After an ankle fracture or ligament repair, the joint has to be moved early and gently, before the patient can do it alone. Suppliers of rehabilitation equipment, who hire machines to wards and practices, need a mains-powered continuous passive motion machine for the ankle. It supports calf and foot, and slowly moves the foot through set ranges while the patient sits or lies.

One machine must serve either leg, and staff must change it over on the spot. One person carries it; it stands on the floor or on a firm bed. Whatever touches the skin is wiped or comes off for washing. The patient can stop the motion at any time, and the foot stays put if the power fails.

The maker has its own machining, sheet-metal, welding and assembly shop, and buys castings, forgings, mouldings, extrusions, printed parts, textiles and electronics from the usual suppliers.

| Need | Target or limit |
|---|---|
| Volume; factory cost | 400 a year; €1,200 |
| Flexion | 50° plantar, 40° dorsal |
| Side turning, either foot | 40° inversion, 20° eversion |
| Speed | 2.5°/s |
| Stiff ankle | 140 N at the ball, 110 mm ahead of the ankle; 10 N m in side turning |
| Leg | 200 N on the calf support; 5 kg on the foot |
| Patients | ankle 55 to 90 mm above the sole, heel 46 to 65 mm behind it |
| Calf slope | level to 25°, knee high |
| Duty | six one-hour sessions a day |
| Footprint in motion | 900 x 480 mm |
| Mass | 12.5 kg |
| Supply | 230 V by standard C13 cord, 30 W; IEC 60601-1 |
| Drips | IP21 |
| Moving parts to floor | 10 mm or more |
| Closing gaps at the foot | 25 mm or more |

**Design reasoning**

**What the ankle asks of two axes**

A stiff ankle takes 140 N x 0.11 m = 15.4 N m in flexion. The motor also lifts the foot and everything that swings with it; I estimate 9.4 N m for that. Together this is 24.8 N m, so I rate the flexion axis, A, at 26 N m. Side turning, axis B, needs 10 N m. Near full inversion it also lifts foot, plate and bracket, which takes at most 6.1 kg x 9.81 x 0.082 m = 4.9 N m, so I rate it at 15 N m. At 2.5°/s, 26 N m is only 1.1 W, so efficiency matters little. Holding without power matters more.

**Carrying the foot from both sides**

Axis A must pass through the ankle, so nothing solid can run across there. A single arm beside the foot is the cheaper layout. But 140 N acts 119 mm from its middle, which is 16.7 N m across the thin side of a 24 x 8 mm bar. Over 200 mm that leans the foot by about 1°, and it also loads the output bearings. I choose a U-shaped swing frame: drive A turns its right arm, and a hollow pivot carries the left. An aiming pin through this pivot shows where the ankle belongs.

The frame is 24 x 8 mm stainless flat, cut, bent and rolled. At the 12 mm square for drive A, 26 N m over 672 mm³ gives 39 MPa.

**One machine, two mirrored feet**

The side-turning axis is oblique, and its slant is mirrored between left and right. A fixed axis in the middle needs no changeover, but misses both feet by 16° sideways. So the frame's middle is a bow of 233 mm radius about the ankle. Drive B slides along it between two dimples, 16° to each side, and always points at the ankle.

The foot bracket must then turn too. Between the two feet the middle of its stroke moves by 71.4°. One flat of a pentagon is 72°, so drive B ends in a pentagon, and the same hard stops serve both feet. The hexagonal post under the foot plate turns by one flat, 60°. Changeover takes a hex key for the hub screw; the rest is knobs.

**One drive for both axes**

A planetary gearmotor with a brake would be more efficient, but the brake adds a part and draws current to stay open. A single-start worm holds by itself: its lead angle is atan(1.25/15) = 4.8°. The price is an efficiency of about 0.36. A 28 mm, 24 V gearmotor gives 2.2 x 34 x 0.36 = 26.9 N m, at 14.2 rpm / 34 = 2.5°/s.

At 26 N m the teeth carry 26 / 0.02125 = 1.22 kN. For the daily hours I pair a case-hardened, polished worm with a bought bronze wheel, in grease. An angular contact bearing takes the worm's thrust forwards and a thrust ball bearing takes it backwards. The output runs in two ball bearings 31 mm apart, with the wheel between them.

B could have a smaller drive. The cost aim decides against it: one design makes 800 gear cases and cover sets a year instead of 400 each of two. Only the output shafts differ. A current limit of 0.25 A keeps B to about 26.9 x 0.25 / 0.41 = 16 N m at peak. The controller holds it to 10, and adds the moment of foot and plate only while the motor lifts them, up to 15 in all. Neither the foot's weight nor the calf's slope is measured, so the controller reckons with 5 kg and the worst slope. A light foot may then feel up to 15 N m, as a heavy one can on the way down.

Die-cast cases would still need their bearing seats, worm bore and faces machined, so at 800 a year I mill them from aluminium. The covers are different: their shape is all outside skin, so they are moulded in ABS, 2.5 mm thick, parted through the barrel's axis.

**Holding the leg at a slope**

Two stainless tubes, 18 x 2 mm, run beside the calf. The calf shell hangs between them on four pliable straps. Ribbed cams clamp each strap onto its rail, so the same four cams set both height and position. The straps' pull rolls the cams tighter.

Two 24 x 8 mm struts raise this carriage from the base. With the shell at the knee end and the rails at their lowest, 23.5° below level, the leg puts 200 N x 0.212 m = 42 N m on the tilt joint. A plain friction face at 1.5 kN holds about 4 N m. Pointed face teeth on a 17.5 mm mean radius hold 1,500 x 1.73 x 0.0175 = 45 N m, before friction. That barely exceeds the load, and IEC 60601-1 asks a factor of 2.5 of patient supports that don't wear and whose loads and materials are known: 105 N m. Disc springs of 1.5 kN under the clamp lever supply the force and follow the teeth into mesh. Nested in pairs they would hold 91 N m, so they lie in five sets of three: 4,500 x 1.73 x 0.0175 = 136 N m. The price is a stiff lever, which takes about 7 N m on a greased thread, or 110 N at its end. There are 72 teeth, so steps are 5°.

At the strut's foot the worst moment is near 90 N m: 41 from the calf, about 20 from the foot, the rest from the machine. Over 768 mm³ this is 117 MPa in the left strut, which alone is locked. With the same factor its teeth need 2.5 x 90 / (1.73 x 0.0175) = 7.4 kN from their M8 screw. Greased and tightened to 12 N m, it gives about 8.7 kN, and still 7.6 if friction is high. The hex key that comes with the machine is therefore a torque key set to 12 N m; it fits the hub screw too. The right strut carries the pins that end both ranges.

**A base that stays put**

A 22 x 2 mm steel loop runs round under the toes. With the ankle furthest forward, the front foot still stands 230 mm ahead of it. The loop is welded to a steel box at the back, which holds the electronics. The box's cover is flame-retardant ABS, since mains is beneath it.

**Foot plate and its reach**

The post slides 42 mm in its sleeve, and the plate slides 24 mm on its carrier. The plate is 3 mm aluminium, waisted at the heel to leave room for fingers beside the swing frame. The foam pad peels off hook tape, and the fabric straps unthread.

The foot bracket works hard. At the pentagon, 140 N x 0.18 m = 25 N m over about 190 mm³ gives 130 MPa, against a yield near 210. A blocked foot is worse: at its current limit drive A gives 26.9 x 0.45 / 0.41 = 29.5 N m, which is 268 N at the ball and 254 MPa here. So the bracket must grow from 8 to 10 mm thick, which brings this down to about 160 MPa.

**Stopping, power and leads**

A bought medical 24 V supply feeds one board. The start key pulls in a relay that holds itself. The stop key, a pulled pendant plug or the watchdog drops it, and both motors lose their 24 V. A potentiometer on each output reads the angle, and motor pulses check it.

One harness climbs the strut to a splitter. A coiled length below the right rail gives slack for axis A. The lead then follows the right arm to a guide ending near the bow's middle, from where it reaches drive B on either side.

**Building and mending it**

Base, carriage and foot bracket are welded first. Each drive is built and run in on the bench: shaft, wheel and lid drop in as one, and the worm is screwed into mesh with its bearing already pressed on. The swing frame goes between the rails, then drive A, drive B, the foot plate, the calf support and the cables. Both drives unplug, so a hire depot can exchange one whole.

**Check against the brief**

The model still lacks two changes that are due before release: the thicker foot bracket, and the guard between post and drive B.

- Cost: not costed; suppliers' prices and shop hours must be added up against the €1,200 before release. The shared drive, cut flats and bought gears serve it. Volume: met by processes suited to 400 to 1,600 pieces.
- Ranges: met, 50/40° and 40/20° for either foot.
- Speed: to be tested with a stiff ankle. On paper it is 14.2 x 6 / 34 = 2.5°/s at the motor's rated load, with nothing to spare.
- Flexion torque: to be tested. On paper it is 26 N m against 24.8; this margin is thin, and tooth pressure is also close to what the bronze bears.
- Side torque: to be tested. On paper the current limit gives about 16 N m against 10 + 4.9 = 14.9 for the ankle and the weight of foot and plate; this margin is thin too.
- Leg load: to be tested, since a slip would drop the leg. On paper the tilt teeth hold 136 N m against 42, a factor of 3.2, and those at the strut's foot 8,700 x 1.73 x 0.0175 = 263 N m against 90, a factor of 2.9; 2.5 is asked. Both count on a tight lever and screw.
- Patients: met, ankles 52 to 94 mm and heels 44 to 68 mm.
- Calf slope: met in steps of 5°, from -8.5 to 31.5° with the struts at their lowest; the step nearest to level is 1.5°.
- Duty, IP21 and IEC 60601-1: to be tested.
- Footprint: met, about 780 x 413 mm with the pendant's plug, against 900 x 480.
- Mass: met, 11 kg against 12.5.
- Power: met, 24 x (0.45 + 0.25) + 2.5 = 19 W, or about 23 W at the wall, against 30. The C14 inlet takes the standard C13 cord, and the supply 100 to 240 V.
- Floor: met, 282 - 265 = 17 mm under the wing knob at the lowest setting, against 10. On a firm bed the feet may thus sink 7 mm.
- Gaps: missed for right feet with ankles above about 74 mm. There the post passes close to drive B, at about 9 mm for the tallest. Elsewhere I estimate 25 mm or more, to be tested. Before release a guard between post and drive B must keep fingers out over the whole stroke, and leave the changeover free.
- Either leg, on the spot: met, with one hex key.
- Holding without power: to be tested with a run-in worm. On paper an efficiency of 0.36 means a friction angle of about 8°, against the lead angle of 4.8°.
- Hand stop, washing: met by relay and removable pad and straps.

design.py (build123d, millimetres) builds the pieces and their assembly, and ends with product, the parts list, where each made piece names the folder of its shop programs. Its other words: bodies: what moves as one, the first standing still; joins: how the copies of a body hold; joints: a tree, each at 0 in the pose drawn; after: joints that move first; holds_by: the pair that keeps a setting, or hand, or load; loose: taken away before the rest moves; stops: copies that meet at the end of a range; couples: gears, screws, belts and cables; cables: drawn only; order: each copy with the way it comes from, and how far; show: about six seconds of the product at work; comes_out: pulls right out; in_place: wound, tied or threaded where it sits; carries: the load of its use; yearly: how many are made in a year; spec: the ratings, loads, sizes and flows of such a product; drives: what moves each axis; tools: tool points with their payload. Part 1 of 4:

FILE: design.py
"""Two-axis continuous passive motion machine for the ankle."""

import functools
import math
from collections import namedtuple

from build123d import *


# ---------------------------------------------------------------- pose
STRUT_ANGLE = 52  # above the floor
STRUT_RANGE = (42, 57)  # at any setting of struts and tilt the swing frame clears the floor
TILT = 21.5  # rails above the level
TILT_RANGE = (33.5, 73.5)  # between rails and struts
FLEXION = 26  # plantar
PLANTAR, DORSAL = 50, 40
EVERSION = 7.5  # of a left foot
ROLL_IN, ROLL_OUT = 40, 20  # inversion and eversion, of either foot
HEIGHT_RANGE = (-6, 36)  # brings ankles 52 to 94 above the sole onto axis A, for patients of 120 to 200 cm
LENGTH_RANGE = (-20, 4)  # brings the heel 44 to 68 behind axis A

# ---------------------------------------------------------------- floor loop and box
LOOP_D, LOOP_WALL, LOOP_Z = 22, 2, 22
LOOP_R, LOOP_CORNER_R = 194, 90
LOOP_FRONT, LOOP_BACK, LOOP_END_X = -135, 242, 68
FOOT_D, FOOT_H, FOOT_Y, FOOT_STEM = 18, LOOP_Z - LOOP_D / 2, (-128, 131), 7
BOX_X, END_T, BOX_Z = 70, 4, 7  # inner face of an end plate, its thickness, the underside
BOX_FRONT, BOX_BACK, BOX_TOP = 210, 392, 67
WALL, DRAFT, LAP, LIP_H = 2.5, 1.5, 1.2, 1.2  # of all mouldings; their halves lap at the seam
BOX_CROWN = [(BOX_BACK, 0), (BOX_BACK - 1.2, 50, 14), (296, BOX_TOP, 120), (BOX_FRONT + 1.7, BOX_TOP, 22), (BOX_FRONT, 0)]
COVER_X, COVER_LIP, COVER_SKIRT, COVER_SEAM_X = 77, 9, (24, 18), 62
FACET_X, FACET_Z, FACET_SLOPE = (8, 58), 50, 36  # the cover's front is flattened above the inlet
BOND_AT = [(298, 32), (373, 27)]  # two bare screws in each end, at which the earth bond is tested
TRAY_T, TRAY_FRONT, TRAY_BACK, TRAY_WALLS = 1.5, 214.5, 388, (47, 34)
FLOOR_Z = BOX_Z + TRAY_T
INLET_AT, INLET_CUT = (36, 28.5), (47.5, 27.5)
GUARD_AT, SOCKET_AT, PORT_D = (-48, 24), (30, 22), 10  # the pendant's socket is at the back
THUMB_X, BRIDGE_Y = 31, 253
BRIDGE_W, BRIDGE_T, BRIDGE_TOP = 16, 5, 63.5  # takes the thumb screws, high above the mains terminals
LOCK_SCREW_X = THUMB_X + 7.2  # under each thumb screw's washer a screw keeps the cover shut to all but a tool
COVER_SCREWS = [(-45, 26), (55, 26)]
BOX_FEET = [(-42, 376), (42, 376)]
EARTH_AT, STANDOFF_H = (-4, 232), 8
SUPPLY_AT, SUPPLY_SIZE, SUPPLY_PITCH = (-38, 326), (50.8, 76.2), (44.5, 69.9)  # 2 x 3 inch card
BOARD_AT, BOARD_SIZE, BOARD_PITCH, BOARD_T = (29, 326), (72, 84), (62, 74), 1.6
POWER_PLUG, DRIVE_PLUGS, PENDANT_PLUG = (-30, 22), [(-14, -36), (10, -36)], (0, 36)  # on the main board

# ---------------------------------------------------------------- struts; the left one locks by face teeth, the right one has the stops
STRUT_FOOT, STRUT_L, STRUT_W, STRUT_T = (270, 43), 292, 24, 8
DISC_D, DISC_T, DISC_X, PIVOT_D, PIVOT_PLAY = 40, 5, BOX_X + END_T, 12, 0.1
STRUT_X, DISC_BORE = DISC_X + DISC_T, PIVOT_D + 0.2  # inner face of a strut
LOCK_TEETH, LOCK_ANGLE, LOCK_BITE, LOCK_RECESS, RELEASE = 72, 60, 1.6, (30, 1.6), 1.8  # steps of 5 degrees, pointed so that no crest rests on another
SPRING, SPRING_CONE, SPRINGS, SPRING_NEST = (10.2, 20, 1.1), (0.45, 0.12), 15, 3  # disc springs DIN 2093 A 20 and their cone, free and at 1.5 kN; nested in threes they press with 4.5 kN, and follow the teeth into mesh
STOP_R, STOP_D, STOP_SLOT = 13.5, 8, 8.4  # pins in arc slots end both ranges
CAP_D, CAP_T, CAP_BORE, BOLT_SPIGOT, BOLT_PROUD = 22, 4, 8.5, 10, 5
THREAD_D, NECK_D = 10, 8  # M10 and its relief, on tilt bolt and pivot pin
STRUT_CLIPS = (130, 215)
HOLDER_S, HOLDER_L, HOLDER_IN, HOLDER_LIP, HOLDER_T = 150, 32, (64, 34), 16, 2  # for the pendant, outside the right strut

# ---------------------------------------------------------------- carriage: y along the rails from axis A
RAIL_X, RAIL_D, RAIL_L, TUBE_WALL = 134, 18, 370, 2
TILT_AT = (107, -117)
CROSS_D, CROSS_WALL, BRACE_D, BRACE_WALL, BRACE_ANGLE = 20, 2, 16, 3, 45
BRACE_L = -TILT_AT[1] / math.sin(math.radians(BRACE_ANGLE))
EYE_D, EYE_L, BUSH_D = 25, 19.6, 17
LUG_Y, LUG_W, LUG_T, LUG_HOLES = (52, 130), 18, 6, (62, 120)
LUG_X = -RAIL_X - RAIL_D / 2 - LUG_W / 2
BRACKET_T = 4
SPLITTER_AT, SPLITTER_TAB, COIL_CLIP_AT = (-181, 122), 4, (-172, 92)
AIM_D, AIM_L, AIM_EYE, RING_R, RING_WIRE = 4, 102, (4, 2), 11, 1.5  # its eye: from the end, and across
CLAMP_Y = (222, 333)
CLAMP_R, CLAMP_GAP, CHEEK_T, CAM_Z, CAM_PIN, HORN_R = 12, 29, 3.5, 17, 4, 3
CLAMP_HALF, CLAMP_PLAY = CLAMP_GAP / 2 + CHEEK_T, 0.25  # it slides on the rail while its cam is open
CAM_HUB, CAM_THROW, CAM_RIB, CAM_BITE = 4, 3, 0.8, 0.7
CAM_SHORT, CAM_RESERVE = 32, 20  # shut, the lobe stands so many degrees short of its centre, and can turn so many further
CAM_OPEN, PADDLE_X, PADDLE_Z, PADDLE_R, PADDLE_T, PADDLE_SHOULDER = 165, 19, 1.8, 14, 3.2, 12.5
BAND_W, BAND_T, BAND_TAIL, BAND_DROP = 26, 2, 100, 58
BEAD_W, BEAD_D, BEAD_RUN, BEAD_CORE = 42, 9, 16, 5
SHELL_Y, SHELL_T, SHELL_EDGE, SHELL_FLARE, SHELL_R = (180, 356), 3, (98, 10), 60, 90
SHELL_SLOT, SHELL_SLOT_AT = (BAND_W + 3, 8), 13.5  # down from the edge
SHELL_RIVET, RIVET_SIDES = 27, (-6.5, 6.5)  # down from the edge, and from the middle of a strap

# ---------------------------------------------------------------- swing frame: z up the arms, y toward the heel
ARM_X, FRAME_W, FRAME_T, FRAME_R = 119, 24, 8, 12
BOW_R, BOW_HALF = 233, 24  # the bar's middle is an arc about the ankle, so many degrees each way
B_SLANT, B_SPLAY, B_DEPTH = 16, 22, 212  # axis B sideways, to the foot's outer side; barrel off forward; drive's back from the ankle
CRANK_HEADING = 60  # from the sleeve along the bracket; the post, turned by one flat, gives the other foot the mirror image
B_LEAN = math.degrees(math.asin(math.tan(math.radians(B_SLANT)) * math.tan(math.radians(CRANK_HEADING))))  # axis B off the sole's normal
SQUARE, PENTAGON = 12, 12  # on the outputs of A and B, by their inner circles
END_SHORT = 0.6  # each ends so far inside its link, so that the washer clamps a thin plate too
SHAFT_WASHER, HUB_WASHER = (6.4, 17, 3), (8.4, 21, 4)  # DIN 7349, thick enough to bridge square and pentagon
SADDLE_PLAY, SADDLE_RELIEF, SADDLE_CAP_T, SADDLE_BOSS = (0.4, 0.4), (4, 2.5), 10, 32  # across and under the bar, which is plate, cut, rolled and polished
DIMPLE_D, KNOB_TIP, SIDE_PIN, SIDE_OVER = 7, 3.4, (4, 12), 0.2  # the wing knob's point sets the saddle for each foot, and pins end its way
ARM_CLIPS, BOW_CLIP = (-30, -120), 5  # the last one beyond the end of the arc, clear of the saddle
GUIDE_SCREWS, GUIDE_T, GUIDE_GRIP, GUIDE_Y, GUIDE_NOSE = (1, 14), 16, 9, (-40, -54), 46  # screws beyond the end of the arc; it reaches round the saddle

# ---------------------------------------------------------------- foot plate: origin in the sleeve, y toward the heel
CRANK_T, CRANK_W, CRANK_DEPTH, CRANK_RUN = 8, 24, 151, 25
SLEEVE_D, SLEEVE_L, POST_END, POST_SLOT, POST_FLOOR = 26, 24, -44, 4.4, 5
SLEEVE_SEAT, POST_KEY = 10.5, 3  # flats that set sleeve and post for welding, from their axis
POST_FLATS, POST_PLAY = 14, 0.2  # a hexagon, which takes the torque of axis B
CARRIER_Z, CARRIER_T, CARRIER_W, CARRIER_Y, STUDS_Y = 32, 5, 44, (-168, 22), (-136, -60)
SOLE_Z, SOLE_T, PAD_T = CARRIER_Z + CARRIER_T, 3, 10
HEEL_Y, HEEL_R, TOE_Y, TOE_W, TOE_CROWN = 18, 46, -186, 124, 26
WING_X, WING_Y, WAIST_Y, STRAP_SLOT_X = 59, (-134, -82), -58, 52  # at full inversion the waist leaves a finger 25 of room to the swing frame
TAB_Y, TAB_H, TAB_RIVETS, TAB_RIVET_Z = (-22, 12), 22, (-14, 4), SOLE_Z + 15
CUP_T, CUP_FRONT, CUP_H, CUP_RIM = 2, -28, (27, 62), 10
STRAP_W, STRAP_T, STRAP_SLOT, TOE_STRAP_Y, INSTEP_LEAN = 40, 1.5, (44, 4), sum(WING_Y) / 2, 38
TOE_ARCH, INSTEP_ARCH = [(40, 25), (68, 80)], [(34, 30), (68, 50)]  # height and radius of each strap's shoulder and crown
TAPE_INSET = 3  # of the hook tape under the pad

# ---------------------------------------------------------------- drive: z along the output from the back, x along the barrel
HEAD_R, HEAD_H, HEAD_EDGE, BARREL_R, BARREL_Y, BARREL_L, SEAM_Z = 46.5, 50, 4, 20.5, 25.5, 134, 21
PORT_ANGLE, SIDE_SCREWS, SIDE_SCREW_Z = -24, (80, 255), 33
BACK_SCREWS, BARREL_SCREW_X = [(-33, 2), (-24, -20)], 124
MODULE, TEETH, WORM_D, BACKLASH = 1.25, 34, 15, 0.14  # single start, lead angle 4.8: holds without current
WORM_Y = (MODULE * TEETH + WORM_D) / 2
WORM_LEAD = math.pi * MODULE
WORM_HALF, WORM_BACK, WORM_COLLAR, WORM_SET = 10, -11, 16, 22.5
THRUST, TAIL_BUSH, WORM_SHIM = (8, 16, 5), (8, 10, 6), 0.5  # bore, outside and length of thrust bearing and bush
CASE_R, CASE_TOP, CASE_FRONT, CASE_FLOOR, NOSE_R, NOSE_FROM = 42.5, 38, 33, 15, 14.3, 14
CASE_STEP, CASE_RECESS, RECESS_Z, WORM_ROOM = (40.5, 6), [(CASE_FRONT, -4), (8, -40)], 13, 18.5
PAD_H, PAD_R, PAD_PITCH = 3, 8, 44
WHEEL_Z, WHEEL_W, WHEEL_D, WHEEL_BORE, HUB_D, HUB_H = 16, 10, 46, 17, 26, 3
LIMIT_Z, LIMIT_D, LIMIT_L, LIMIT_REACH, LIMIT_FLOOR = 12.9, 6, 28, 20, 9.5
LIMIT_SECTORS = [(180, 49), (-7, 32.5)]  # middle and half sweep, for the pins of A and of B
SHAFT_D, JOURNAL_D, COLLAR_D, SPACER_T, KEY, KEY_L = 15, 20, 24, 0.5, 5, 16  # parallel key DIN 6885 A
LID_D, LID_T, SPIGOT_D, SPIGOT_Z, LID_PCD = 66, 4, 49, 31, 57
POT_PITCH, POT_H, POT_FLAT = 43, 5, 9.2  # a flat on the shaft, so far from its axis, drives and clocks the rotor
PLATE_T, PLATE_EAR_AT, PLATE_HEEL, MOTOR_D, MOTOR_PCD, MOTOR_PILOT = 6, (14, 11.5), -2, 28, 20, 12
SEAL_D, SEAL_BODY, SEAL_SECTION = 18, 3.4, 3  # V-ring V-18A: 5.5 wide when free, 4.5 +/- 0.6 when fitted
RING_D, RING_T, RING_SEAT, RING_BORE = 42, 2.5, 28, SEAL_D + 1
DRIVE_A_X = -198
SHAFT_A_END = -DRIVE_A_X - ARM_X - FRAME_T / 2  # shoulders of the square and, below, of the pentagon
SHAFT_B_END = B_DEPTH - CRANK_DEPTH - CRANK_T / 2
BEARINGS = {"6002": (15, 32, 9, 20.4), "6904": (20, 37, 9, 25.4), "7901": (12, 24, 6, 15.8)}

# ---------------------------------------------------------------- pendant: y from the cord's end, z up from its back
PENDANT_SIDE = [(24, 0, 16), (28, 95, 80), (37, 122, 50), (35, 190, 18)]
PENDANT_H, PENDANT_SEAM, PENDANT_EDGE = 30, 14, 6
BACK_FIELD, BACK_FIELD_Y, BACK_FIELD_DEPTH = (30, 42), 158, 0.6  # sunk into the back of its head
PENDANT_BOSSES = [(-14, 20), (14, 20), (-15, 94), (15, 94), (-22, 174), (22, 174)]
WINDOW_Y, WINDOW, WINDOW_T, KEYPAD_Y, KEYPAD = 145, (54, 42), 1, 72, (38, 84)

PRESS, BEARING_PRESS, SLIP, LEAD_IN = 0.025, 0.01, 0.02, 0.5  # interference of a pin and of a bearing ring; play of a slip fit; chamfer of a seat
PITCH = {3: 0.5, 4: 0.7, 5: 0.8, 6: 1, 8: 1.25, 10: 1.5}
UP, DOWN = (0, 0, 1), (0, 0, -1)


# ================================================================ sketches and holes
def sin(a):
    return math.sin(math.radians(a))


def cos(a):
    return math.cos(math.radians(a))


def tan(a):
    return math.tan(math.radians(a))


def polar(r, a, centre=(0, 0)):
    return centre[0] + r * cos(a), centre[1] + r * sin(a)


def grid(centre, pitch):
    return [(centre[0] + i * pitch[0] / 2, centre[1] + j * pitch[1] / 2) for j in (-1, 1) for i in (-1, 1)]


def mirrored(side):
    """The right side of an outline, and then its mirror image."""
    return [*side, *[(-p[0], *p[1:]) for p in reversed(side) if p[0]]]


def rounded_edges(corners, closed):
    """Lines through corners (x, y) or (x, y, radius)."""
    spots, runs = [Vector(*c[:2]) for c in corners], []
    for k, (corner, p) in enumerate(zip(corners, spots)):
        if len(corner) < 3 or corner[2] <= 0:
            runs.append((p, None, p))
            continue
        a, b = (spots[k - 1] - p).normalized(), (spots[(k + 1) % len(spots)] - p).normalized()
        half = a.get_angle(b) / 2
        reach, inward = corner[2] / tan(half), corner[2] / sin(half) - corner[2]
        runs.append((p + a * reach, p + (a + b).normalized() * inward, p + b * reach))
    edges = []
    for k, run in enumerate(runs):
        if run[1] is not None:
            edges.append(Edge.make_three_point_arc(*run))
        ahead = runs[(k + 1) % len(runs)][0]
        if (closed or k + 1 < len(runs)) and (ahead - run[2]).length > 1e-6:
            edges.append(Edge.make_line(run[2], ahead))
    return edges


def facing_up(edges, plane):
    face = Face(Wire(edges))
    return plane * (face if face.normal_at().Z > 0 else -face)


def outline(corners, plane=Plane.XY):
    return facing_up(rounded_edges(corners, True), plane)


def half_section(*corners):
    """(radius, z) corners of a piece that is round about Z."""
    return outline(corners, Plane.XZ)


def shifted(corners, by, closed=True):
    """The same corners, moved to the left of their direction."""
    spots, out = [Vector(*c[:2]) for c in corners], []
    for k, (corner, p) in enumerate(zip(corners, spots)):
        a, b = (p - spots[k - 1]).normalized(), (spots[(k + 1) % len(spots)] - p).normalized()
        if not closed:
            a, b = (b if k == 0 else a), (a if k == len(spots) - 1 else b)
        q = p + Vector(-a.Y - b.Y, a.X + b.X) * (by / (1 + a.dot(b)))
        out.append((q.X, q.Y, *[r - by * math.copysign(1, a.cross(b).Z) for r in corner[2:]]))
    return out


def bent(middle, thickness, plane=Plane.XZ):
    """Section of a bent strip, from its middle line."""
    return outline(shifted(middle, thickness / 2, False) + shifted(middle, -thickness / 2, False)[::-1], plane)


def hull(circles, plane=Plane.XY):
    """A taut band round circles (x, y, radius), listed anticlockwise."""
    ways = [math.degrees(math.atan2(b[1] - a[1], b[0] - a[0]) - math.acos((a[2] - b[2]) / math.dist(a[:2], b[:2]))) for a, b in zip(circles, circles[1:] + circles[:1])]
    edges = []
    for k, c in enumerate(circles):
        start, sweep, ahead = ways[k - 1], (ways[k] - ways[k - 1]) % 360, circles[(k + 1) % len(circles)]
        edges += [Edge.make_three_point_arc(*(polar(c[2], start + sweep * f, c) for f in (0, 0.5, 1))), Edge.make_line(polar(c[2], ways[k], c), polar(ahead[2], ways[k], ahead))]
    return facing_up(edges, plane)


def stop_slot(centre, start, end):
    """Arc slot in which a stop pin goes from one angle to the other."""
    slack = math.degrees((STOP_SLOT - STOP_D) / 2 / STOP_R)
    SlotArc(Edge.make_three_point_arc(*(polar(STOP_R, a, centre) for a in (start + slack, (start + end) / 2, end - slack))), STOP_SLOT, mode=Mode.SUBTRACT)


Bore = namedtuple("Bore", "kind at along d depth through sink", defaults=(True, 0))  # kind: drill, ream or tap; sink: a 90 degree countersink's diameter


def pilot(bore):
    """Diameter and depth of the drill that goes first."""
    d = {"drill": bore.d, "ream": bore.d - 0.2, "tap": bore.d - PITCH.get(bore.d, 0)}[bore.kind]
    more = {"drill": 0, "ream": 1, "tap": 3 * PITCH.get(bore.d, 0)}[bore.kind]
    return round(d, 1) if d < 13 else math.floor(2 * d) / 2, bore.depth + (0 if bore.through else more)


def cut_bores(bores):
    for b in bores:
        (d, deep), r = pilot(b), b.d / 2
        mouth = [(b.sink / 2 + 0.5, -0.5), (r, b.sink / 2 - r)] if b.sink else [(r, -0.5)]
        floor = [(0, b.depth)] if b.through else [*([(d / 2, b.depth), (d / 2, deep)] if deep > b.depth else []), (0, deep + d / 2 / tan(59))]
        revolve(Plane(b.at, z_dir=b.along).location * half_section((0, -0.5), *mouth, (r, b.depth), *floor), Axis(b.at, b.along), mode=Mode.SUBTRACT)


def tube_section(d, wall, plane=Plane.XY):
    with BuildSketch(plane) as ring:
        Circle(d / 2)
        Circle(d / 2 - wall, mode=Mode.SUBTRACT)
    return ring.sketch


def disc(d, plane=Plane.XY, at=(0, 0)):
    return plane * Pos(*at) * Face(Wire.make_circle(d / 2))


def panel(size, at=(0, 0), r=0, plane=Plane.XY):
    return outline([(at[0] + i * size[0] / 2, at[1] + j * size[1] / 2, r) for i, j in ((1, -1), (1, 1), (-1, 1), (-1, -1))], plane)


def polygon(across_flats, sides, plane=Plane.XY, turn=0):
    return outline([polar(across_flats / 2 / cos(180 / sides), turn + (k + 0.5) * 360 / sides) for k in range(sides)], plane)


def level(z):
    return Plane.XY.offset(z)


def across(y):
    """The plane of x and z at y; its normal is -y."""
    return Plane.XZ.offset(-y)


# ================================================================ base
LOOP_PATH = [(LOOP_END_X, LOOP_BACK), (LOOP_R, LOOP_BACK, LOOP_CORNER_R), (LOOP_R, LOOP_FRONT)]
FEET = [(0, LOOP_FRONT - LOOP_R), *[(x, y) for y in FOOT_Y for x in (-LOOP_R, LOOP_R)]]
LOOP_BORES = [Bore("drill", (x, y, -LOOP_D / 2), UP, FOOT_STEM, LOOP_WALL + 2) for x, y in FEET]


def make_floor_loop():
    with BuildPart() as loop:
        with BuildLine() as path:
            add(rounded_edges(LOOP_PATH, False))
            ThreePointArc((LOOP_R, LOOP_FRONT), (0, LOOP_FRONT - LOOP_R), (-LOOP_R, LOOP_FRONT))
            add(rounded_edges(mirrored(LOOP_PATH)[3:], False))
        sweep(tube_section(LOOP_D, LOOP_WALL, Plane((LOOP_END_X, LOOP_BACK, 0), z_dir=(1, 0, 0))), path.wire())
        cut_bores(LOOP_BORES)
    return loop.part


def box_profile(inset, bottom=0, plane=Plane.YZ):
    corners = shifted(BOX_CROWN, inset, False)
    return outline([(corners[0][0], bottom), *corners[1:-1], (corners[-1][0], bottom)], plane)


END_BORES = [Bore("tap", (*p, END_T), DOWN, 5, END_T) for p in BOND_AT]


def make_box_end():
    with BuildPart() as end:
        with BuildSketch():
            add(box_profile(WALL + 0.7, BOX_Z, Plane.XY))
            with Locations((LOOP_BACK, LOOP_Z)):
                Circle(LOOP_D / 2 + 0.1, mode=Mode.SUBTRACT)
            with Locations(STRUT_FOOT):
                Circle(PIVOT_D / 2 + 0.1, mode=Mode.SUBTRACT)
            with Locations((BRIDGE_Y, BRIDGE_TOP)):
                Rectangle(BRIDGE_W + 0.3, 2 * BRIDGE_T, mode=Mode.SUBTRACT)
        extrude(amount=END_T)
        cut_bores(END_BORES)
    return end.part


THUMB_SCREWS = [(x, BRIDGE_Y) for x in (-THUMB_X, THUMB_X)]
BRIDGE_BORES = [Bore("tap", (s * x, 0, BRIDGE_T / 2), DOWN, d, BRIDGE_T) for x, d in ((THUMB_X, 5), (LOCK_SCREW_X, 3)) for s in (-1, 1)]


def make_cover_bridge():
    with BuildPart() as bridge:
        Box(2 * (BOX_X + END_T), BRIDGE_W, BRIDGE_T)
        cut_bores(BRIDGE_BORES)
    return bridge.part


AXLE_HALF, AXLE_SHIFT = STRUT_X + STRUT_T, 0.5  # set to the right: the left cap squeezes its strut, the right one leaves it free
AXLE_BORES = [Bore("tap", (0, 0, s * AXLE_HALF), (0, 0, -s), 8, 19, False, 8.6) for s in (1, -1)]


def make_foot_axle():
    r, journal, seat = PIVOT_D / 2, (PIVOT_D - PIVOT_PLAY) / 2, DISC_X
    end = [(r, seat - 0.5), (journal, seat), (journal, AXLE_HALF - 0.5), (journal - 0.5, AXLE_HALF), (0, AXLE_HALF)]
    with BuildPart() as axle:
        revolve(half_section(*[(x, -z) for x, z in reversed(end)], *end), Axis.Z)
        cut_bores(AXLE_BORES)
    return axle.part


SUPPLY_POSTS, BOARD_POSTS = grid(SUPPLY_AT, SUPPLY_PITCH), grid(BOARD_AT, BOARD_PITCH)


def make_box_tray():
    half, z = TRAY_T / 2, BOX_Z + TRAY_T / 2
    middle = [(TRAY_FRONT + half, TRAY_WALLS[0]), (TRAY_FRONT + half, z, 3 * half), (TRAY_BACK - half, z, 3 * half), (TRAY_BACK - half, TRAY_WALLS[1])]
    with BuildPart() as tray:
        extrude(bent(middle, TRAY_T, Plane.YZ), BOX_X, both=True)
        with BuildSketch(level(BOX_Z)):
            for spots, d in ((SUPPLY_POSTS + BOARD_POSTS, 4.2), ([EARTH_AT], 4)):
                with Locations(*spots):
                    Circle(d / 2)
        extrude(amount=TRAY_T, mode=Mode.SUBTRACT)
        with BuildSketch(across(TRAY_FRONT)):
            with Locations(INLET_AT):
                Rectangle(*INLET_CUT)
            with Locations(GUARD_AT):
                Circle(PORT_D / 2)
        extrude(amount=-TRAY_T, mode=Mode.SUBTRACT)
        with BuildSketch(across(TRAY_BACK)):
            with Locations(SOCKET_AT):
                Circle(PORT_D / 2)
            with Locations(*COVER_SCREWS):
                Circle(5.4 / 2)
        extrude(amount=TRAY_T, mode=Mode.SUBTRACT)
    return tray.part


@functools.cache
def box_body(inset):
    top = COVER_X - inset
    with BuildPart() as body:
        extrude(box_profile(inset), 2 * COVER_X, both=True)
        extrude(outline(mirrored([(top + BOX_TOP * tan(1), 0), (top - 5 * tan(1), BOX_TOP + 5)]), Plane.XZ), 2 * BOX_BACK, both=True, mode=Mode.INTERSECT)
        fillet([e for e in body.edges() if abs(e.center().X) > top - 1 and e.center().Z > 1], WALL + 0.6 - inset)
        slope = Plane((sum(FACET_X) / 2, BOX_FRONT + 1.5, FACET_Z), (1, 0, 0), (0, -sin(FACET_SLOPE), cos(FACET_SLOPE)))
        extrude(panel((FACET_X[1] - FACET_X[0] + 2 * inset, BOX_TOP), (0, 15), plane=slope.offset(-inset)), 12, taper=-5, mode=Mode.SUBTRACT)
    return body.part


@functools.cache
def cover_openings():
    """All that is open from below: both ends, under the skirts, and round inlet, cable and socket."""
    middle, reach = (BOX_FRONT + BOX_BACK) / 2, 60
    notch = lambda x, w, top, r: [(x + w / 2 + 1, 0), (x + w / 2, top, r), (x - w / 2, top, r), (x - w / 2 - 1, 0)]
    with BuildPart() as room:
        extrude(box_profile(COVER_LIP), COVER_X + reach, both=True)
        extrude(disc(DISC_D + 2, Plane.YZ, STRUT_FOOT), COVER_X + reach, both=True)
        extrude(outline([(BOX_FRONT - reach, -reach), (BOX_BACK + reach, -reach), (BOX_BACK + reach, COVER_SKIRT[1]), (middle, COVER_SKIRT[1]), (middle, COVER_SKIRT[0]), (BOX_FRONT - reach, COVER_SKIRT[0])], Plane.YZ), COVER_X + reach, both=True)
        extrude(outline(notch(INLET_AT[0], INLET_CUT[0] + 5, INLET_AT[1] + INLET_CUT[1] / 2 + 3, 2), across(BOX_FRONT + 12)), reach + 12)
        extrude(outline(notch(GUARD_AT[0], 16, GUARD_AT[1] + 8, 7), across(BOX_FRONT + 12)), reach + 12)
        extrude(outline(notch(SOCKET_AT[0], 18, SOCKET_AT[1] + 9, 8), across(BOX_BACK - 12)), -reach - 12)
    return room.part


COVER_FACE = BOX_BACK - 0.55  # outside of the back skirt at its screws
COVER_BORES = [Bore("drill", (x, COVER_FACE, z), (0, -1, 0), 4.5, 5) for x, z in COVER_SCREWS]
LOCK_BORES = [Bore("drill", (s * LOCK_SCREW_X, BRIDGE_Y, BOX_TOP), DOWN, 3.4, BOX_TOP - BRIDGE_TOP, sink=6.8) for s in (-1, 1)]


@functools.cache
def box_cover_moulding():
    with BuildPart() as cover:
        add(box_body(0))
        add(box_body(WALL), mode=Mode.SUBTRACT)
        for x in (-COVER_SEAM_X, COVER_SEAM_X):  # a groove sets off each end
            extrude(box_profile(-1, plane=Plane.YZ.offset(x)) - box_profile(0.5, -1, Plane.YZ.offset(x)), 0.6, both=True, mode=Mode.SUBTRACT)
        for x, z in COVER_SCREWS:  # pads that bear on the tray
            extrude(outline([(TRAY_BACK + 0.3, 10), (TRAY_BACK + 2, 10), (TRAY_BACK + 2, 41), (TRAY_BACK - 0.1, 45)], Plane.YZ.offset(x)), 4, both=True)
        extrude([hull([(s * x, BRIDGE_Y, 6) for x in (THUMB_X, LOCK_SCREW_X)], level(BRIDGE_TOP)) for s in (-1, 1)], 2)
        with Locations(*[(x, y, BOX_TOP) for x, y in THUMB_SCREWS]):
            Hole(5.5 / 2, 5)
        add(cover_openings(), mode=Mode.SUBTRACT)
    return cover.part


def make_box_cover():
    with BuildPart() as cover:
        add(box_cover_moulding())
        cut_bores(COVER_BORES + LOCK_BORES)
    return cover.part


def make_main_board():
    with BuildPart() as board:
        with BuildSketch():
            Rectangle(*BOARD_SIZE)
            with GridLocations(*BOARD_PITCH, 2, 2):
                Circle(3.2 / 2, mode=Mode.SUBTRACT)
        extrude(amount=BOARD_T)
    return board.part


# ================================================================ struts
STRUT_BORES = [Bore("ream", (x, 0, STRUT_T), DOWN, PIVOT_D, STRUT_T, sink=PIVOT_D + 0.8) for x in (0, STRUT_L)]
JIG_BORE = Bore("drill", (0, -13, STRUT_T), DOWN, 3, STRUT_T)  # sets the left strut's turn while its teeth are cut
STRUT_RISE = (DISC_D - STRUT_W) / 2 - 1  # the bar meets the lower disc at its upper side
STRUT_CLIP_AT = [(s, -STRUT_RISE * (1 - s / STRUT_L) - 4) for s in STRUT_CLIPS]
HOLDER_AT, HOLDER_SCREWS = (HOLDER_S, -3 - HOLDER_L / 2), [(x, -HOLDER_L / 2) for x in (-10, 10)]
BOLT_BORE = Bore("ream", (STRUT_L, 0, STRUT_T), DOWN, BOLT_SPIGOT, STRUT_T, sink=BOLT_SPIGOT + 1)
RIGHT_STRUT_BORES = [
    STRUT_BORES[0],
    *[Bore("ream", (x - STOP_R, 0, STRUT_T), DOWN, STOP_D - PRESS, STRUT_T) for x in (0, STRUT_L)],
    *[Bore("tap", (*p, STRUT_T), DOWN, 4, STRUT_T) for p in STRUT_CLIP_AT + [(HOLDER_S + x, HOLDER_AT[1] - y) for x, y in HOLDER_SCREWS]],
]


def strut(bores):
    half = STRUT_W / 2
    with BuildPart() as bar:
        with BuildSketch():
            add(outline([(0, -STRUT_RISE - half), (STRUT_L, -half), (STRUT_L, half), (0, half - STRUT_RISE)]))
            with Locations((0, 0), (STRUT_L, 0)):
                Circle(DISC_D / 2)
        extrude(amount=STRUT_T)
        cut_bores(bores)
    return bar.part


def groove_root():
    """Radius and depth along a groove between face teeth. Its root aims at the middle of the pitch plane, and then runs out."""
    depth = lambda r: LOCK_BITE / 2 + r * tan(90 / LOCK_TEETH) / tan(LOCK_ANGLE / 2)
    start, rim = LOCK_RECESS[0] / 2 - 1, DISC_D / 2 + 0.5
    return [(start, depth(start)), (rim, depth(rim)), (rim + 4, -0.02)]


def cut_face_teeth(face):
    over, flank = 0.05, tan(LOCK_ANGLE / 2)
    vees = [[(r, 0, -deep), (r, (deep + over) * flank, over), (r, -(deep + over) * flank, over)] for r, deep in groove_root()]
    sides = [[a[k - 1], a[k], b[k], b[k - 1]] for a, b in zip(vees, vees[1:]) for k in range(3)]
    groove = Solid(Shell([Face(Wire.make_polygon(corners)) for corners in (vees[0], *sides, vees[-1])])).fix()
    extrude(disc(LOCK_RECESS[0], face), -LOCK_RECESS[1], mode=Mode.SUBTRACT)
    add([face.location * Rot(0, 0, 360 * k / LOCK_TEETH) * groove for k in range(LOCK_TEETH)], mode=Mode.SUBTRACT)


def make_left_strut():
    with BuildPart() as bar:
        add(strut([*STRUT_BORES, JIG_BORE]))
        for x in (0, STRUT_L):
            cut_face_teeth(Plane((x, 0, 0), (1, 0, 0), DOWN))
    return bar.part


def make_right_strut():
    return strut([BOLT_BORE, *RIGHT_STRUT_BORES])


def make_pendant_holder():
    """The pendant's grip slips through, and its head stays on the upper edge."""
    x, z, r = (HOLDER_IN[0] + HOLDER_T) / 2, HOLDER_IN[1] + 1.5 * HOLDER_T, 1.5 * HOLDER_T
    with BuildPart() as holder:
        extrude(bent(mirrored([(x - HOLDER_LIP, z), (x, z, r), (x, HOLDER_T / 2, r)]), HOLDER_T), HOLDER_L)
        extrude([disc(4.5, at=p) for p in HOLDER_SCREWS], HOLDER_T, mode=Mode.SUBTRACT)
    return holder.part


LOCK_T = DISC_T + LOCK_BITE


def lock_blank():
    bore, recess, floor = DISC_BORE / 2, LOCK_RECESS[0] / 2, LOCK_T - LOCK_RECESS[1]
    return half_section((bore, 0), (DISC_D / 2, 0), (DISC_D / 2, LOCK_T), (recess, LOCK_T), (recess, floor), (bore + 0.5, floor), (bore, floor - 0.5))


def make_lock_disc():
    """One is welded to the box and one to the carriage; screw and lever draw the left strut's teeth into theirs."""
    with BuildPart() as lock:
        revolve(lock_blank(), Axis.Z)
        cut_face_teeth(level(LOCK_T))
    return lock.part


DISC_BORES = [Bore("drill", (0, 0, DISC_T), DOWN, DISC_BORE, DISC_T, sink=DISC_BORE + 0.8)]


def stop_disc(low, high):
    """For welding it stands on a mandrel, and a pin of the jig in its slot's end sets its turn; a lock disc is set by its teeth."""
    with BuildPart() as plate:
        with BuildSketch():
            Circle(DISC_D / 2)
            stop_slot((0, 0), -high, -low)
        extrude(amount=DISC_T)
        cut_bores(DISC_BORES)
    return plate.part


def make_foot_disc():
    return stop_disc(*STRUT_RANGE)


def make_tilt_disc():
    return stop_disc(*TILT_RANGE)


def make_foot_cap():
    with BuildPart() as cap:
        revolve(half_section((CAP_BORE / 2, 0), (CAP_D / 2, 0), (CAP_D / 2, CAP_T - 1), (CAP_D / 2 - 1, CAP_T), (CAP_BORE / 2, CAP_T)), Axis.Z)
    return cap.part


BOLT_GRIP = 2 * (STRUT_X + STRUT_T)
BOLT_THREAD, BOLT_RELIEF, BOLT_SEAT = (BOLT_GRIP + 1, BOLT_GRIP + 35), 3.2, STRUT_T + LOCK_T + 1


def make_tilt_bolt():
    """Stands out of the right strut for a fillet weld of 3, and is free in the left one; the lever draws both against the carriage."""
    r, journal, spigot, (start, end) = PIVOT_D / 2, (PIVOT_D - PIVOT_PLAY) / 2, BOLT_SPIGOT / 2 - 0.02, BOLT_THREAD
    seat, neck, crest, root = BOLT_SEAT, start - BOLT_RELIEF, THREAD_D / 2, NECK_D / 2
    with BuildPart() as bolt:
        revolve(half_section((0, -BOLT_PROUD), (spigot - 0.5, -BOLT_PROUD), (spigot, 0.5 - BOLT_PROUD), (spigot, STRUT_T), (journal, STRUT_T), (journal, seat), (r, seat + 0.5), (r, BOLT_GRIP - seat - 0.5), (journal, BOLT_GRIP - seat),
                             (journal, neck - 0.5), (journal - 0.5, neck), (root, neck), (root, start), (crest, start), (crest, end - 1), (root, end), (0, end)), Axis.Z)
    return bolt.part


# ================================================================ carriage
def make_cross_tube():
    with BuildPart() as tube:
        extrude(tube_section(CROSS_D, CROSS_WALL), DISC_X, both=True)
    return tube.part


BRACE_ENDS = (3, BRACE_L - 5)  # sawn, before they are notched
BRACE_NOTCHES = [Bore("drill", (-20 * sin(BRACE_ANGLE), 0, -20 * cos(BRACE_ANGLE)), (sin(BRACE_ANGLE), 0, cos(BRACE_ANGLE)), CROSS_D, 60), Bore("drill", (0, -BRACE_D, BRACE_L), (0, 1, 0), RAIL_D, 2 * BRACE_D)]


def make_brace():
    with BuildPart() as brace:
        extrude(tube_section(BRACE_D, BRACE_WALL, level(BRACE_ENDS[0])), BRACE_ENDS[1] - BRACE_ENDS[0])
        cut_bores(BRACE_NOTCHES)
    return brace.part


RAIL_START = 9
RAIL_NOTCH = Bore("drill", (0, 0, RAIL_D), DOWN, EYE_D, 2 * RAIL_D)


def make_rail():
    with BuildPart() as rail:
        extrude(tube_section(RAIL_D, TUBE_WALL, Plane.YZ.offset(RAIL_START)), RAIL_L - RAIL_START)
        cut_bores([RAIL_NOTCH])
    return rail.part


EYE_BORE = Bore("ream", (0, 0, EYE_L / 2), DOWN, BUSH_D, EYE_L)


def eye_section(bore):
    r, mouth, half = EYE_D / 2, BUSH_D / 2 + LEAD_IN, EYE_L / 2
    end = [(bore / 2, half - mouth + bore / 2), (mouth, half), (r - 0.5, half), (r, half - 0.5)]
    return half_section(*[(x, -z) for x, z in end], *reversed(end))


def make_eye():
    with BuildPart() as eye:
        revolve(eye_section(BUSH_D), Axis.Z)
    return eye.part


LUG_BORES = [Bore("tap", (LUG_X, y, -LUG_T / 2), UP, 5, LUG_T) for y in LUG_HOLES]


def make_drive_lug():
    inner, outer = LUG_X + LUG_W / 2, LUG_X - LUG_W / 2
    with BuildPart() as lug:
        extrude(outline([(inner, LUG_Y[0]), (inner, LUG_Y[1]), (outer, LUG_Y[1], 5), (outer, LUG_Y[0], 5)]), LUG_T / 2, both=True)
        cut_bores(LUG_BORES)
    return lug.part


PAD_SCREW, PAD_DOWEL = polar(PAD_PITCH / 2, 270 - B_SPLAY), polar(PAD_PITCH / 2, 90 - B_SPLAY)
PAD_BOLTS = [(s * PAD_PITCH / 2, s * PAD_SCREW[1]) for s in (1, -1)]  # on both sides of the swing frame's bar, against the tilt of the foot plate
PAD_SCREWS = [PAD_SCREW, PAD_BOLTS[0]]
BRACKET_X, BRACKET_Z = DRIVE_A_X - PAD_H - BRACKET_T / 2, -(LUG_T + BRACKET_T) / 2  # middle of each leg
BRACKET_BORES = [
    *[Bore("drill", (LUG_X, y, -LUG_T / 2), DOWN, 5.5, BRACKET_T) for y in LUG_HOLES],
    *[Bore("tap", (*p, -LUG_T / 2), DOWN, 4, BRACKET_T) for p in (SPLITTER_AT, COIL_CLIP_AT)],
]


def make_drive_bracket():
    """Takes the torque of drive A from its back to the right rail."""
    low, high, front = PAD_SCREW[1] - 12, BRACKET_Z - 8, PAD_SCREW[0] - 11
    with BuildPart() as bracket:
        extrude(bent([(LUG_X + 8, BRACKET_Z), (BRACKET_X, BRACKET_Z, 7), (BRACKET_X, low)], BRACKET_T, across(LUG_Y[1])), LUG_Y[1] - LUG_Y[0])
        leg = Plane.YZ.offset(BRACKET_X)
        extrude(outline([(LUG_Y[0], low), (LUG_Y[0], high), (front, high, 8), (front, low, 8)], leg), BRACKET_T / 2, both=True)
        with BuildSketch(leg):
            with Locations(*PAD_SCREWS):
                Circle(6.6 / 2)
        extrude(amount=BRACKET_T, both=True, mode=Mode.SUBTRACT)
        cut_bores(BRACKET_BORES)
    return bracket.part


PIVOT_SHOULDER = RAIL_X + EYE_L / 2 + 0.2 - ARM_X - FRAME_T / 2
PIVOT_HEAD, PIVOT_HEAD_D, PIVOT_FLATS, PIVOT_RELIEF, PIVOT_TAIL, AIM_BORE = 4, 20, 17, 2.2, FRAME_T + 6.5, AIM_D + 0.2


def make_pivot_pin():
    """Left half of axis A: screwed into the swing frame and locked by a nut, hollow for the aiming pin."""
    r, head, bore, top = SHAFT_D / 2 - 0.02, PIVOT_HEAD_D / 2, AIM_BORE / 2, PIVOT_SHOULDER + PIVOT_HEAD
    crest, root = THREAD_D / 2, NECK_D / 2
    with BuildPart() as pin:
        revolve(half_section((bore, -PIVOT_TAIL), (root, -PIVOT_TAIL), (crest, 1 - PIVOT_TAIL), (crest, -PIVOT_RELIEF), (root, -PIVOT_RELIEF), (root, 0), (r - 0.4, 0), (r, 0.4),
                             (r, PIVOT_SHOULDER), (head, PIVOT_SHOULDER), (head, top - 0.5), (head - 0.5, top), (bore, top)), Axis.Z)
        with BuildSketch(level(PIVOT_SHOULDER)):
            with GridLocations(PIVOT_FLATS + 4, 0, 2, 1):
                Rectangle(4, 20)
        extrude(amount=PIVOT_HEAD, mode=Mode.SUBTRACT)
    return pin.part


def make_aiming_pin():
    with BuildPart() as pin:
        extrude(disc(AIM_D, Plane.YZ.offset(AIM_EYE[0])), -AIM_L)
        chamfer(pin.edges().filter_by(GeomType.CIRCLE), 0.5)
        Hole(AIM_EYE[1] / 2)
    return pin.part


# ---------------------------------------------------------------- calf support; a clamp's +x is outboard
HORN = polar(PADDLE_R - PADDLE_T / 2 + CLAMP_GAP / 2 * tan(1) - HORN_R, 35, (PADDLE_X - PADDLE_R, CAM_Z + PADDLE_Z - PADDLE_R))


def drafted(half, angle=0.6):
    """Planes at both ends and in the middle of a piece that leaves its mould along y, and what a wall loses there."""
    return [(across(y), abs(y) * tan(angle)) for y in (-half, 0, half)]


def clamp_core():
    """The rail, on which the cam draws the bore's underside, and the cam's pin."""
    return [disc(RAIL_D + CLAMP_PLAY, Plane.XZ, (0, CLAMP_PLAY / 2)), disc(CAM_PIN - 0.08, Plane.XZ, (0, CAM_Z))]


def make_strap_clamp():
    reach, lean = 2 * CLAMP_R, 2 * CLAMP_R * tan(1)
    window = panel((CLAMP_GAP, 2 * CAM_Z), (0, CAM_Z - 5.5), 1, Plane.YZ)
    with BuildPart() as clamp:
        extrude(hull([(0, 0, CLAMP_R), (*HORN, HORN_R), (0, CAM_Z, 6), (-HORN[0], HORN[1], HORN_R)], Plane.XZ), CLAMP_GAP, both=True)
        extrude(outline(mirrored([(0, -CLAMP_HALF), (reach, lean - CLAMP_HALF), (reach, CLAMP_HALF - lean), (0, CLAMP_HALF)])), 2 * CAM_Z, both=True, mode=Mode.INTERSECT)
        for side in (window, -window):
            extrude(side, reach, taper=-1, mode=Mode.SUBTRACT)
        extrude(clamp_core(), CLAMP_GAP, both=True, mode=Mode.SUBTRACT)
    return clamp.part


def make_clamp_cam():
    """Its ribbed lobe squeezes the strap on the rail, which holds both. It wedges at 16 degrees, well under the friction of its ribs, so the strap's pull rolls it tighter.
    Before the paddle's shoulders land on the clamp's horns it takes up 0.45 more, for tolerance, moisture and the strap's set."""
    half, centre = CLAMP_GAP / 2 - 0.3, polar(CAM_THROW, CAM_SHORT - CAM_RESERVE - 90)
    rail = polar(CAM_Z, -CAM_RESERVE - 90)  # as the shut cam sees it
    crest = math.dist(centre, rail) - RAIL_D / 2 - BAND_T + CAM_BITE
    facing = math.degrees(math.atan2(rail[1] - centre[1], rail[0] - centre[0]))
    tip = (RAIL_D / 2 + BAND_T - (PADDLE_X - PADDLE_T / 2) * sin(BAND_DROP)) / cos(BAND_DROP) - CAM_Z + 2.5
    paddle = [(0, PADDLE_Z), (PADDLE_X, PADDLE_Z, PADDLE_R), (PADDLE_X, tip - 1)]
    with BuildPart() as cam:
        loft([bent(paddle, PADDLE_T - 2 * less, plane) for plane, less in drafted(CLAMP_HALF, 1)], ruled=True)
        extrude(outline(mirrored([(CLAMP_HALF + 0.5, tip, CLAMP_HALF), (CLAMP_HALF + 0.5, CAM_Z)]), Plane.YZ), 2 * PADDLE_X, both=True, mode=Mode.INTERSECT)
        extrude([outline([(-CAM_Z, s * half), (PADDLE_SHOULDER, s * half), (PADDLE_SHOULDER + 0.5, s * CLAMP_GAP), (-CAM_Z, s * CLAMP_GAP)]) for s in (1, -1)], CAM_Z, both=True, mode=Mode.SUBTRACT)
        loft([hull([(0, 0, CAM_HUB - less), (*centre, crest - 0.35 - less), (6.5, 3.4, 1 - less)], plane) for plane, less in drafted(half)], ruled=True)
        for k in range(-2, 3):
            loft([disc(CAM_RIB, plane, polar(crest - CAM_RIB / 2 - less, facing + 15 * k, centre)) for plane, less in drafted(half)], ruled=True)
        loft([disc(CAM_PIN + 0.15 + 2 * more, plane) for plane, more in drafted(half + 1)], ruled=True, mode=Mode.SUBTRACT)
    return cam.part


def on_shell(down, out=0):
    """A point of the shell's left wall, so far down from its edge and out from its middle."""
    return polar(out, SHELL_FLARE - 90, polar(-down, SHELL_FLARE, SHELL_EDGE))


def shell_wall(down, out=0, y=0):
    x, z = on_shell(down, out)
    return Plane((x, y, z), (0, 1, 0), (sin(SHELL_FLARE), 0, -cos(SHELL_FLARE)))


def make_calf_shell():
    keel = (0, SHELL_EDGE[1] - SHELL_EDGE[0] * tan(SHELL_FLARE), SHELL_R)
    with BuildPart() as shell:
        extrude(bent([SHELL_EDGE, keel, (-SHELL_EDGE[0], SHELL_EDGE[1])], SHELL_T, across(SHELL_Y[1])), SHELL_Y[1] - SHELL_Y[0])
        fillet([e for e in shell.edges() if e.length < SHELL_T + 0.1], 12)
        holes = [disc(4.2, shell_wall(SHELL_RIVET, 0, y + side)) for y in CLAMP_Y for side in RIVET_SIDES]
        holes += [panel(SHELL_SLOT, r=1.5, plane=shell_wall(SHELL_SLOT_AT, 0, y)) for y in CLAMP_Y]
        extrude(holes + [hole.mirror(Plane.YZ) for hole in holes], SHELL_T, both=True, mode=Mode.SUBTRACT)
    return shell.part


def band_path(short=0):
    """Middle line of a calf strap: up the shell's inside, through its slot, over the rail, and down to its end."""
    inside, r = -(SHELL_T + BAND_T) / 2, (RAIL_D + BAND_T - CAM_BITE) / 2  # the rail takes half of the squeeze
    root, knee = on_shell(SHELL_RIVET + 9 - short, inside), on_shell(SHELL_SLOT_AT + 2, inside)
    rise = math.degrees(math.atan2(-knee[1], RAIL_X - knee[0]) + math.asin(r / math.dist(knee, (RAIL_X, 0))))
    crest = polar(r / cos((rise + BAND_DROP) / 2), 90 + (rise - BAND_DROP) / 2, (RAIL_X, 0))
    return [root, (*knee, 4), (*crest, r), polar(BAND_TAIL, -BAND_DROP, crest)]


BAND_BORES = [Bore("drill", tuple(wall.origin), tuple(wall.z_dir), 4.2, BAND_T + 0.5) for y in RIVET_SIDES for wall in [shell_wall(SHELL_RIVET, -SHELL_T / 2 - BAND_T, y)]]


def calf_strap_moulding():
    """Pliable, so that any part of it lies over the rail. Its bead is too wide to slip out of the clamp."""
    end = band_path()[-1]
    tail = Plane((end[0], 0, end[1]), (0, 1, 0), (sin(BAND_DROP), 0, cos(BAND_DROP)))
    with BuildPart() as strap:
        loft([hull([(*polar(-BEAD_RUN, -BAND_DROP, end), BAND_T / 2 - less), (*end, BEAD_D / 2 - less)], plane) for plane, less in drafted(BEAD_W / 2)], ruled=True)
        extrude(outline(mirrored([(BEAD_W / 2 + 1, -BEAD_D), (BEAD_W / 2 + 1, BEAD_D / 2 - 1), (BAND_W / 2 - 2, BEAD_RUN - 1)]), tail), BEAD_D, both=True, mode=Mode.INTERSECT)
        loft([bent(band_path(less), BAND_T - 2 * less, plane) for plane, less in drafted(BAND_W / 2)], ruled=True)
        loft([hull([(*polar(-BEAD_RUN / 2, -BAND_DROP, end), 0.8 + more), (*end, BEAD_CORE / 2 + more)], plane) for plane, more in drafted(BEAD_W / 2 + 1)], ruled=True, mode=Mode.SUBTRACT)  # cored
    return strap.part

def make_calf_strap():
    with BuildPart() as strap:
        add(calf_strap_moulding())
        cut_bores(BAND_BORES)
    return strap.part


# ================================================================ swing frame
# For a right foot: loosen the wing knob and slide drive B along the bow to its other dimple; undo the hub screw and set the foot bracket one flat
# further to the left; turn the post by one flat. Axis and plate are then the mirror image, and the output sweeps the same sector between the same stops.
BOW_IN, BOW_OUT = BOW_R - FRAME_T / 2, BOW_R + FRAME_T / 2
PAD_TURN = Rot(0, 0, B_SPLAY - 90)  # of drive B on its saddle


def pad_outline(more, z):
    return hull([(*p, PAD_R + more) for p in (PAD_SCREW, PAD_BOLTS[0], PAD_DOWEL, PAD_BOLTS[1])], level(z))


def on_bow(angle, r=BOW_R):
    """So many degrees to the left of the bow's middle; x runs along the bar, z toward the ankle."""
    return Rot(0, -angle, 0) * Pos(0, 0, -r)


def bow_bore(kind, angle, *sizes):
    seat = Plane(on_bow(angle, BOW_OUT))
    return Bore(kind, tuple(seat.origin), tuple(seat.z_dir), *sizes)


SADDLE_TOP = B_DEPTH + PAD_H  # from the ankle
SADDLE_H = BOW_OUT + SADDLE_PLAY[1] - SADDLE_TOP
SIDE_PIN_AT = B_SLANT + SIDE_OVER + math.degrees(math.atan2((SADDLE_BOSS + SIDE_PIN[0]) / 2, SADDLE_TOP + SADDLE_H))
FRAME_CLIPS = [
    Plane((FRAME_T / 2 - ARM_X, 5, ARM_CLIPS[0]), UP, (1, 0, 0)),
    Plane((-FRAME_T / 2 - ARM_X, -3, ARM_CLIPS[1]), UP, (-1, 0, 0)),  # outside, away from the foot plate
    Plane(on_bow(-BOW_HALF, BOW_IN) * Pos(-BOW_CLIP, 0, 0) * Rot(0, 0, 90)),
]
SIDE_BORES = [bow_bore("ream", s * SIDE_PIN_AT, SIDE_PIN[0] - PRESS, FRAME_T) for s in (1, -1)]
GUIDE_BORES = [Bore("tap", tuple((on_bow(-BOW_HALF) * Pos(-x, -FRAME_W / 2, 0)).position), (0, 1, 0), 3, 8, False) for x in GUIDE_SCREWS]
FRAME_BORES = [
    Bore("tap", (ARM_X + FRAME_T / 2, 0, 0), (-1, 0, 0), THREAD_D, FRAME_T),
    *[bow_bore("drill", s * B_SLANT, 3, 2.5, False, DIMPLE_D) for s in (1, -1)],
    *[Bore("tap", tuple(seat.origin), tuple(-seat.z_dir), 4, FRAME_T) for seat in FRAME_CLIPS],
    *SIDE_BORES,
    *GUIDE_BORES,
]


def make_swing_frame():
    top, keel = FRAME_W / 2, -BOW_R / cos(BOW_HALF)
    with BuildPart() as frame:
        extrude(bent(mirrored([(ARM_X, top), (ARM_X, keel + ARM_X * tan(BOW_HALF), FRAME_R + FRAME_T / 2), (0, keel, BOW_R)]), FRAME_T), FRAME_W / 2, both=True)
        fillet(frame.edges().filter_by(Axis.X).group_by(Axis.Z)[-1], top - 1)
        extrude(polygon(SQUARE, 4, Plane.YZ.offset(-ARM_X)), FRAME_T, both=True, mode=Mode.SUBTRACT)
        cut_bores(FRAME_BORES)
    return frame.part


SADDLE_BOLTS = [tuple((PAD_TURN * Pos(*p)).position)[:2] for p in PAD_BOLTS]
SADDLE_BORES = [*[Bore("drill", (*p, -SADDLE_H), UP, 6.6, SADDLE_H) for p in SADDLE_BOLTS], Bore("drill", (PAD_PITCH / 2, 0, SADDLE_TOP - BOW_IN), UP, 6.1, BOW_IN - SADDLE_TOP)]
SADDLE_GROOVE, SADDLE_CROWN = FRAME_W + SADDLE_PLAY[0], SADDLE_TOP - BOW_IN


def saddle_outline():
    return PAD_TURN * pad_outline(0, 0)


def make_saddle():
    """Carries drive B along the bow. The groove's floor has the bow's curve, and is relieved for the bar's edges; z = 0 is the drive's pad."""
    (wide, deep), length = SADDLE_RELIEF, 2 * PAD_PITCH
    with BuildPart() as saddle:
        extrude(saddle_outline(), -SADDLE_H)
        extrude(panel((length, SADDLE_H), (0, -SADDLE_H), plane=Plane.XZ) - disc(2 * BOW_IN, Plane.XZ, (0, SADDLE_TOP)), SADDLE_GROOVE / 2, both=True, mode=Mode.SUBTRACT)
        extrude([panel((length, wide), (0, s * (SADDLE_GROOVE - wide) / 2), plane=level(SADDLE_CROWN + deep)) for s in (1, -1)], -SADDLE_H, mode=Mode.SUBTRACT)
        cut_bores(SADDLE_BORES)
    return saddle.part


SADDLE_CAP_BORES = [*[Bore("drill", (*p, 0), UP, 6.6, SADDLE_CAP_T) for p in SADDLE_BOLTS], Bore("tap", (0, 0, 0), UP, 8, SADDLE_CAP_T, sink=8.6)]


def make_saddle_cap():
    """Shuts the saddle under the bar, and is the wing knob's nut."""
    with BuildPart() as cap:
        with BuildSketch():
            add(hull([(*p, PAD_R) for p in SADDLE_BOLTS]))
            Circle(SADDLE_BOSS / 2)
        extrude(amount=SADDLE_CAP_T)
        cut_bores(SADDLE_CAP_BORES)
    return cap.part


GUIDE_SEAT = on_bow(-B_SLANT, BOW_IN)
GUIDE_WAY, GUIDE_KEEP = (GUIDE_Y[1] + 5.5, -3.5), (GUIDE_NOSE - 9, 1.5)  # y and z of the lead; x and z of the screw that keeps it in


def make_cable_guide():
    """Brings the lead to the bow's middle, from where it reaches drive B on either side."""
    root, (back, front), top = -FRAME_W / 2, GUIDE_Y, GUIDE_T / 2
    screws = [Plane(GUIDE_SEAT).to_local_coords(Vector(b.at)) for b in GUIDE_BORES]
    near, far = screws[0].X + 5, screws[1].X - 5
    with BuildPart() as guide:
        extrude(outline([(far, root), (far, root - GUIDE_GRIP, 3), (near + 4, front, 14), (GUIDE_NOSE, front, 3), (GUIDE_NOSE, back, 3), (near + 9, back, 6), (near, root)]), top, both=True)
        fillet([e for e in guide.edges().filter_by(Plane.XY) if e.center().Y < root - 0.1], 2)
        extrude(panel((4.2, GUIDE_T), (GUIDE_WAY[0], GUIDE_WAY[1] + top - 2.1), 2, Plane.YZ), ARM_X, both=True, mode=Mode.SUBTRACT)
        extrude([disc(3.4, across(root), (p.X, p.Z)) for p in screws], GUIDE_GRIP, mode=Mode.SUBTRACT)
        extrude([disc(6.5, across(root - GUIDE_GRIP), (p.X, p.Z)) for p in screws], -front, mode=Mode.SUBTRACT)
        extrude(disc(3.2, across(GUIDE_WAY[0]), GUIDE_KEEP), GUIDE_T, mode=Mode.SUBTRACT)
        extrude(disc(2.3, across(back), GUIDE_KEEP), GUIDE_T, mode=Mode.SUBTRACT)
    return guide.part


# ================================================================ foot plate
CRANK_BEND = math.degrees(math.acos(cos(B_SLANT) * cos(B_LEAN)))  # brings the bracket's tip parallel to the sole
CRANK_TURN = 180 + math.degrees(math.atan2(sin(B_LEAN), cos(B_LEAN) * sin(B_SLANT)))
CRANK_RISE = CRANK_DEPTH * sin(CRANK_BEND) - CRANK_RUN * cos(CRANK_BEND)  # the post points at the ankle
CRANK_TIP = polar(CRANK_RISE, CRANK_BEND, (CRANK_RUN, 0))


def make_foot_bracket():
    half = CRANK_W / 2
    tip = Plane((CRANK_TIP[0], 0, CRANK_TIP[1]), (cos(CRANK_BEND), 0, sin(CRANK_BEND)), (-sin(CRANK_BEND), 0, cos(CRANK_BEND)))
    with BuildPart() as bracket:
        extrude(bent([(0, 0), (CRANK_RUN, 0, 1.5 * CRANK_T), polar(CRANK_RISE - 6, CRANK_BEND, (CRANK_RUN, 0))], CRANK_T), half, both=True)
        extrude(disc(CRANK_W + 8), CRANK_T / 2, both=True)
        extrude([outline([(-30, s * half), (0, s * (half - 2)), (0, s * (half + 1)), (-30, s * (half + 1))], tip) for s in (1, -1)], CRANK_T, both=True, mode=Mode.SUBTRACT)
        extrude(disc(SLEEVE_D, tip) & panel((2 * SLEEVE_SEAT, SLEEVE_D), plane=tip), CRANK_T, both=True, mode=Mode.SUBTRACT)
        extrude(polygon(PENTAGON, 5), CRANK_T, both=True, mode=Mode.SUBTRACT)
    return bracket.part


SLEEVE_BORES = [Bore("tap", (0, -SLEEVE_D / 2, 0), (0, 1, 0), 6, 8)]


POST_CORNER = POST_FLATS / 2 / cos(30)


def sleeve_blank():
    r, bore, half = SLEEVE_D / 2, POST_FLATS / 2, SLEEVE_L / 2
    end = [(bore, half - 1.5), (bore + 1.5, half), (r - 1, half), (r, half - 1)]
    return half_section(*[(x, -z) for x, z in end], *reversed(end))


def sleeve_seat():
    """Floor of the slot that takes the bracket's tip, as if the bracket lay along x."""
    return panel((SLEEVE_D, CRANK_T + 0.2), plane=Plane.YZ.offset(SLEEVE_SEAT))


def make_sleeve():
    with BuildPart() as sleeve:
        revolve(sleeve_blank(), Axis.Z)
        extrude(Rot(0, 0, CRANK_HEADING) * sleeve_seat(), SLEEVE_D, mode=Mode.SUBTRACT)
        extrude(polygon(POST_FLATS + POST_PLAY, 6, turn=30), SLEEVE_L, both=True, mode=Mode.SUBTRACT)
        cut_bores(SLEEVE_BORES)
    return sleeve.part


POST_SPIGOT, POST_TOP, DOG_D = 10, SOLE_Z - 1, 4
POST_TURN = 180 - 2 * CRANK_HEADING  # from the slot for a left foot to that for a right one
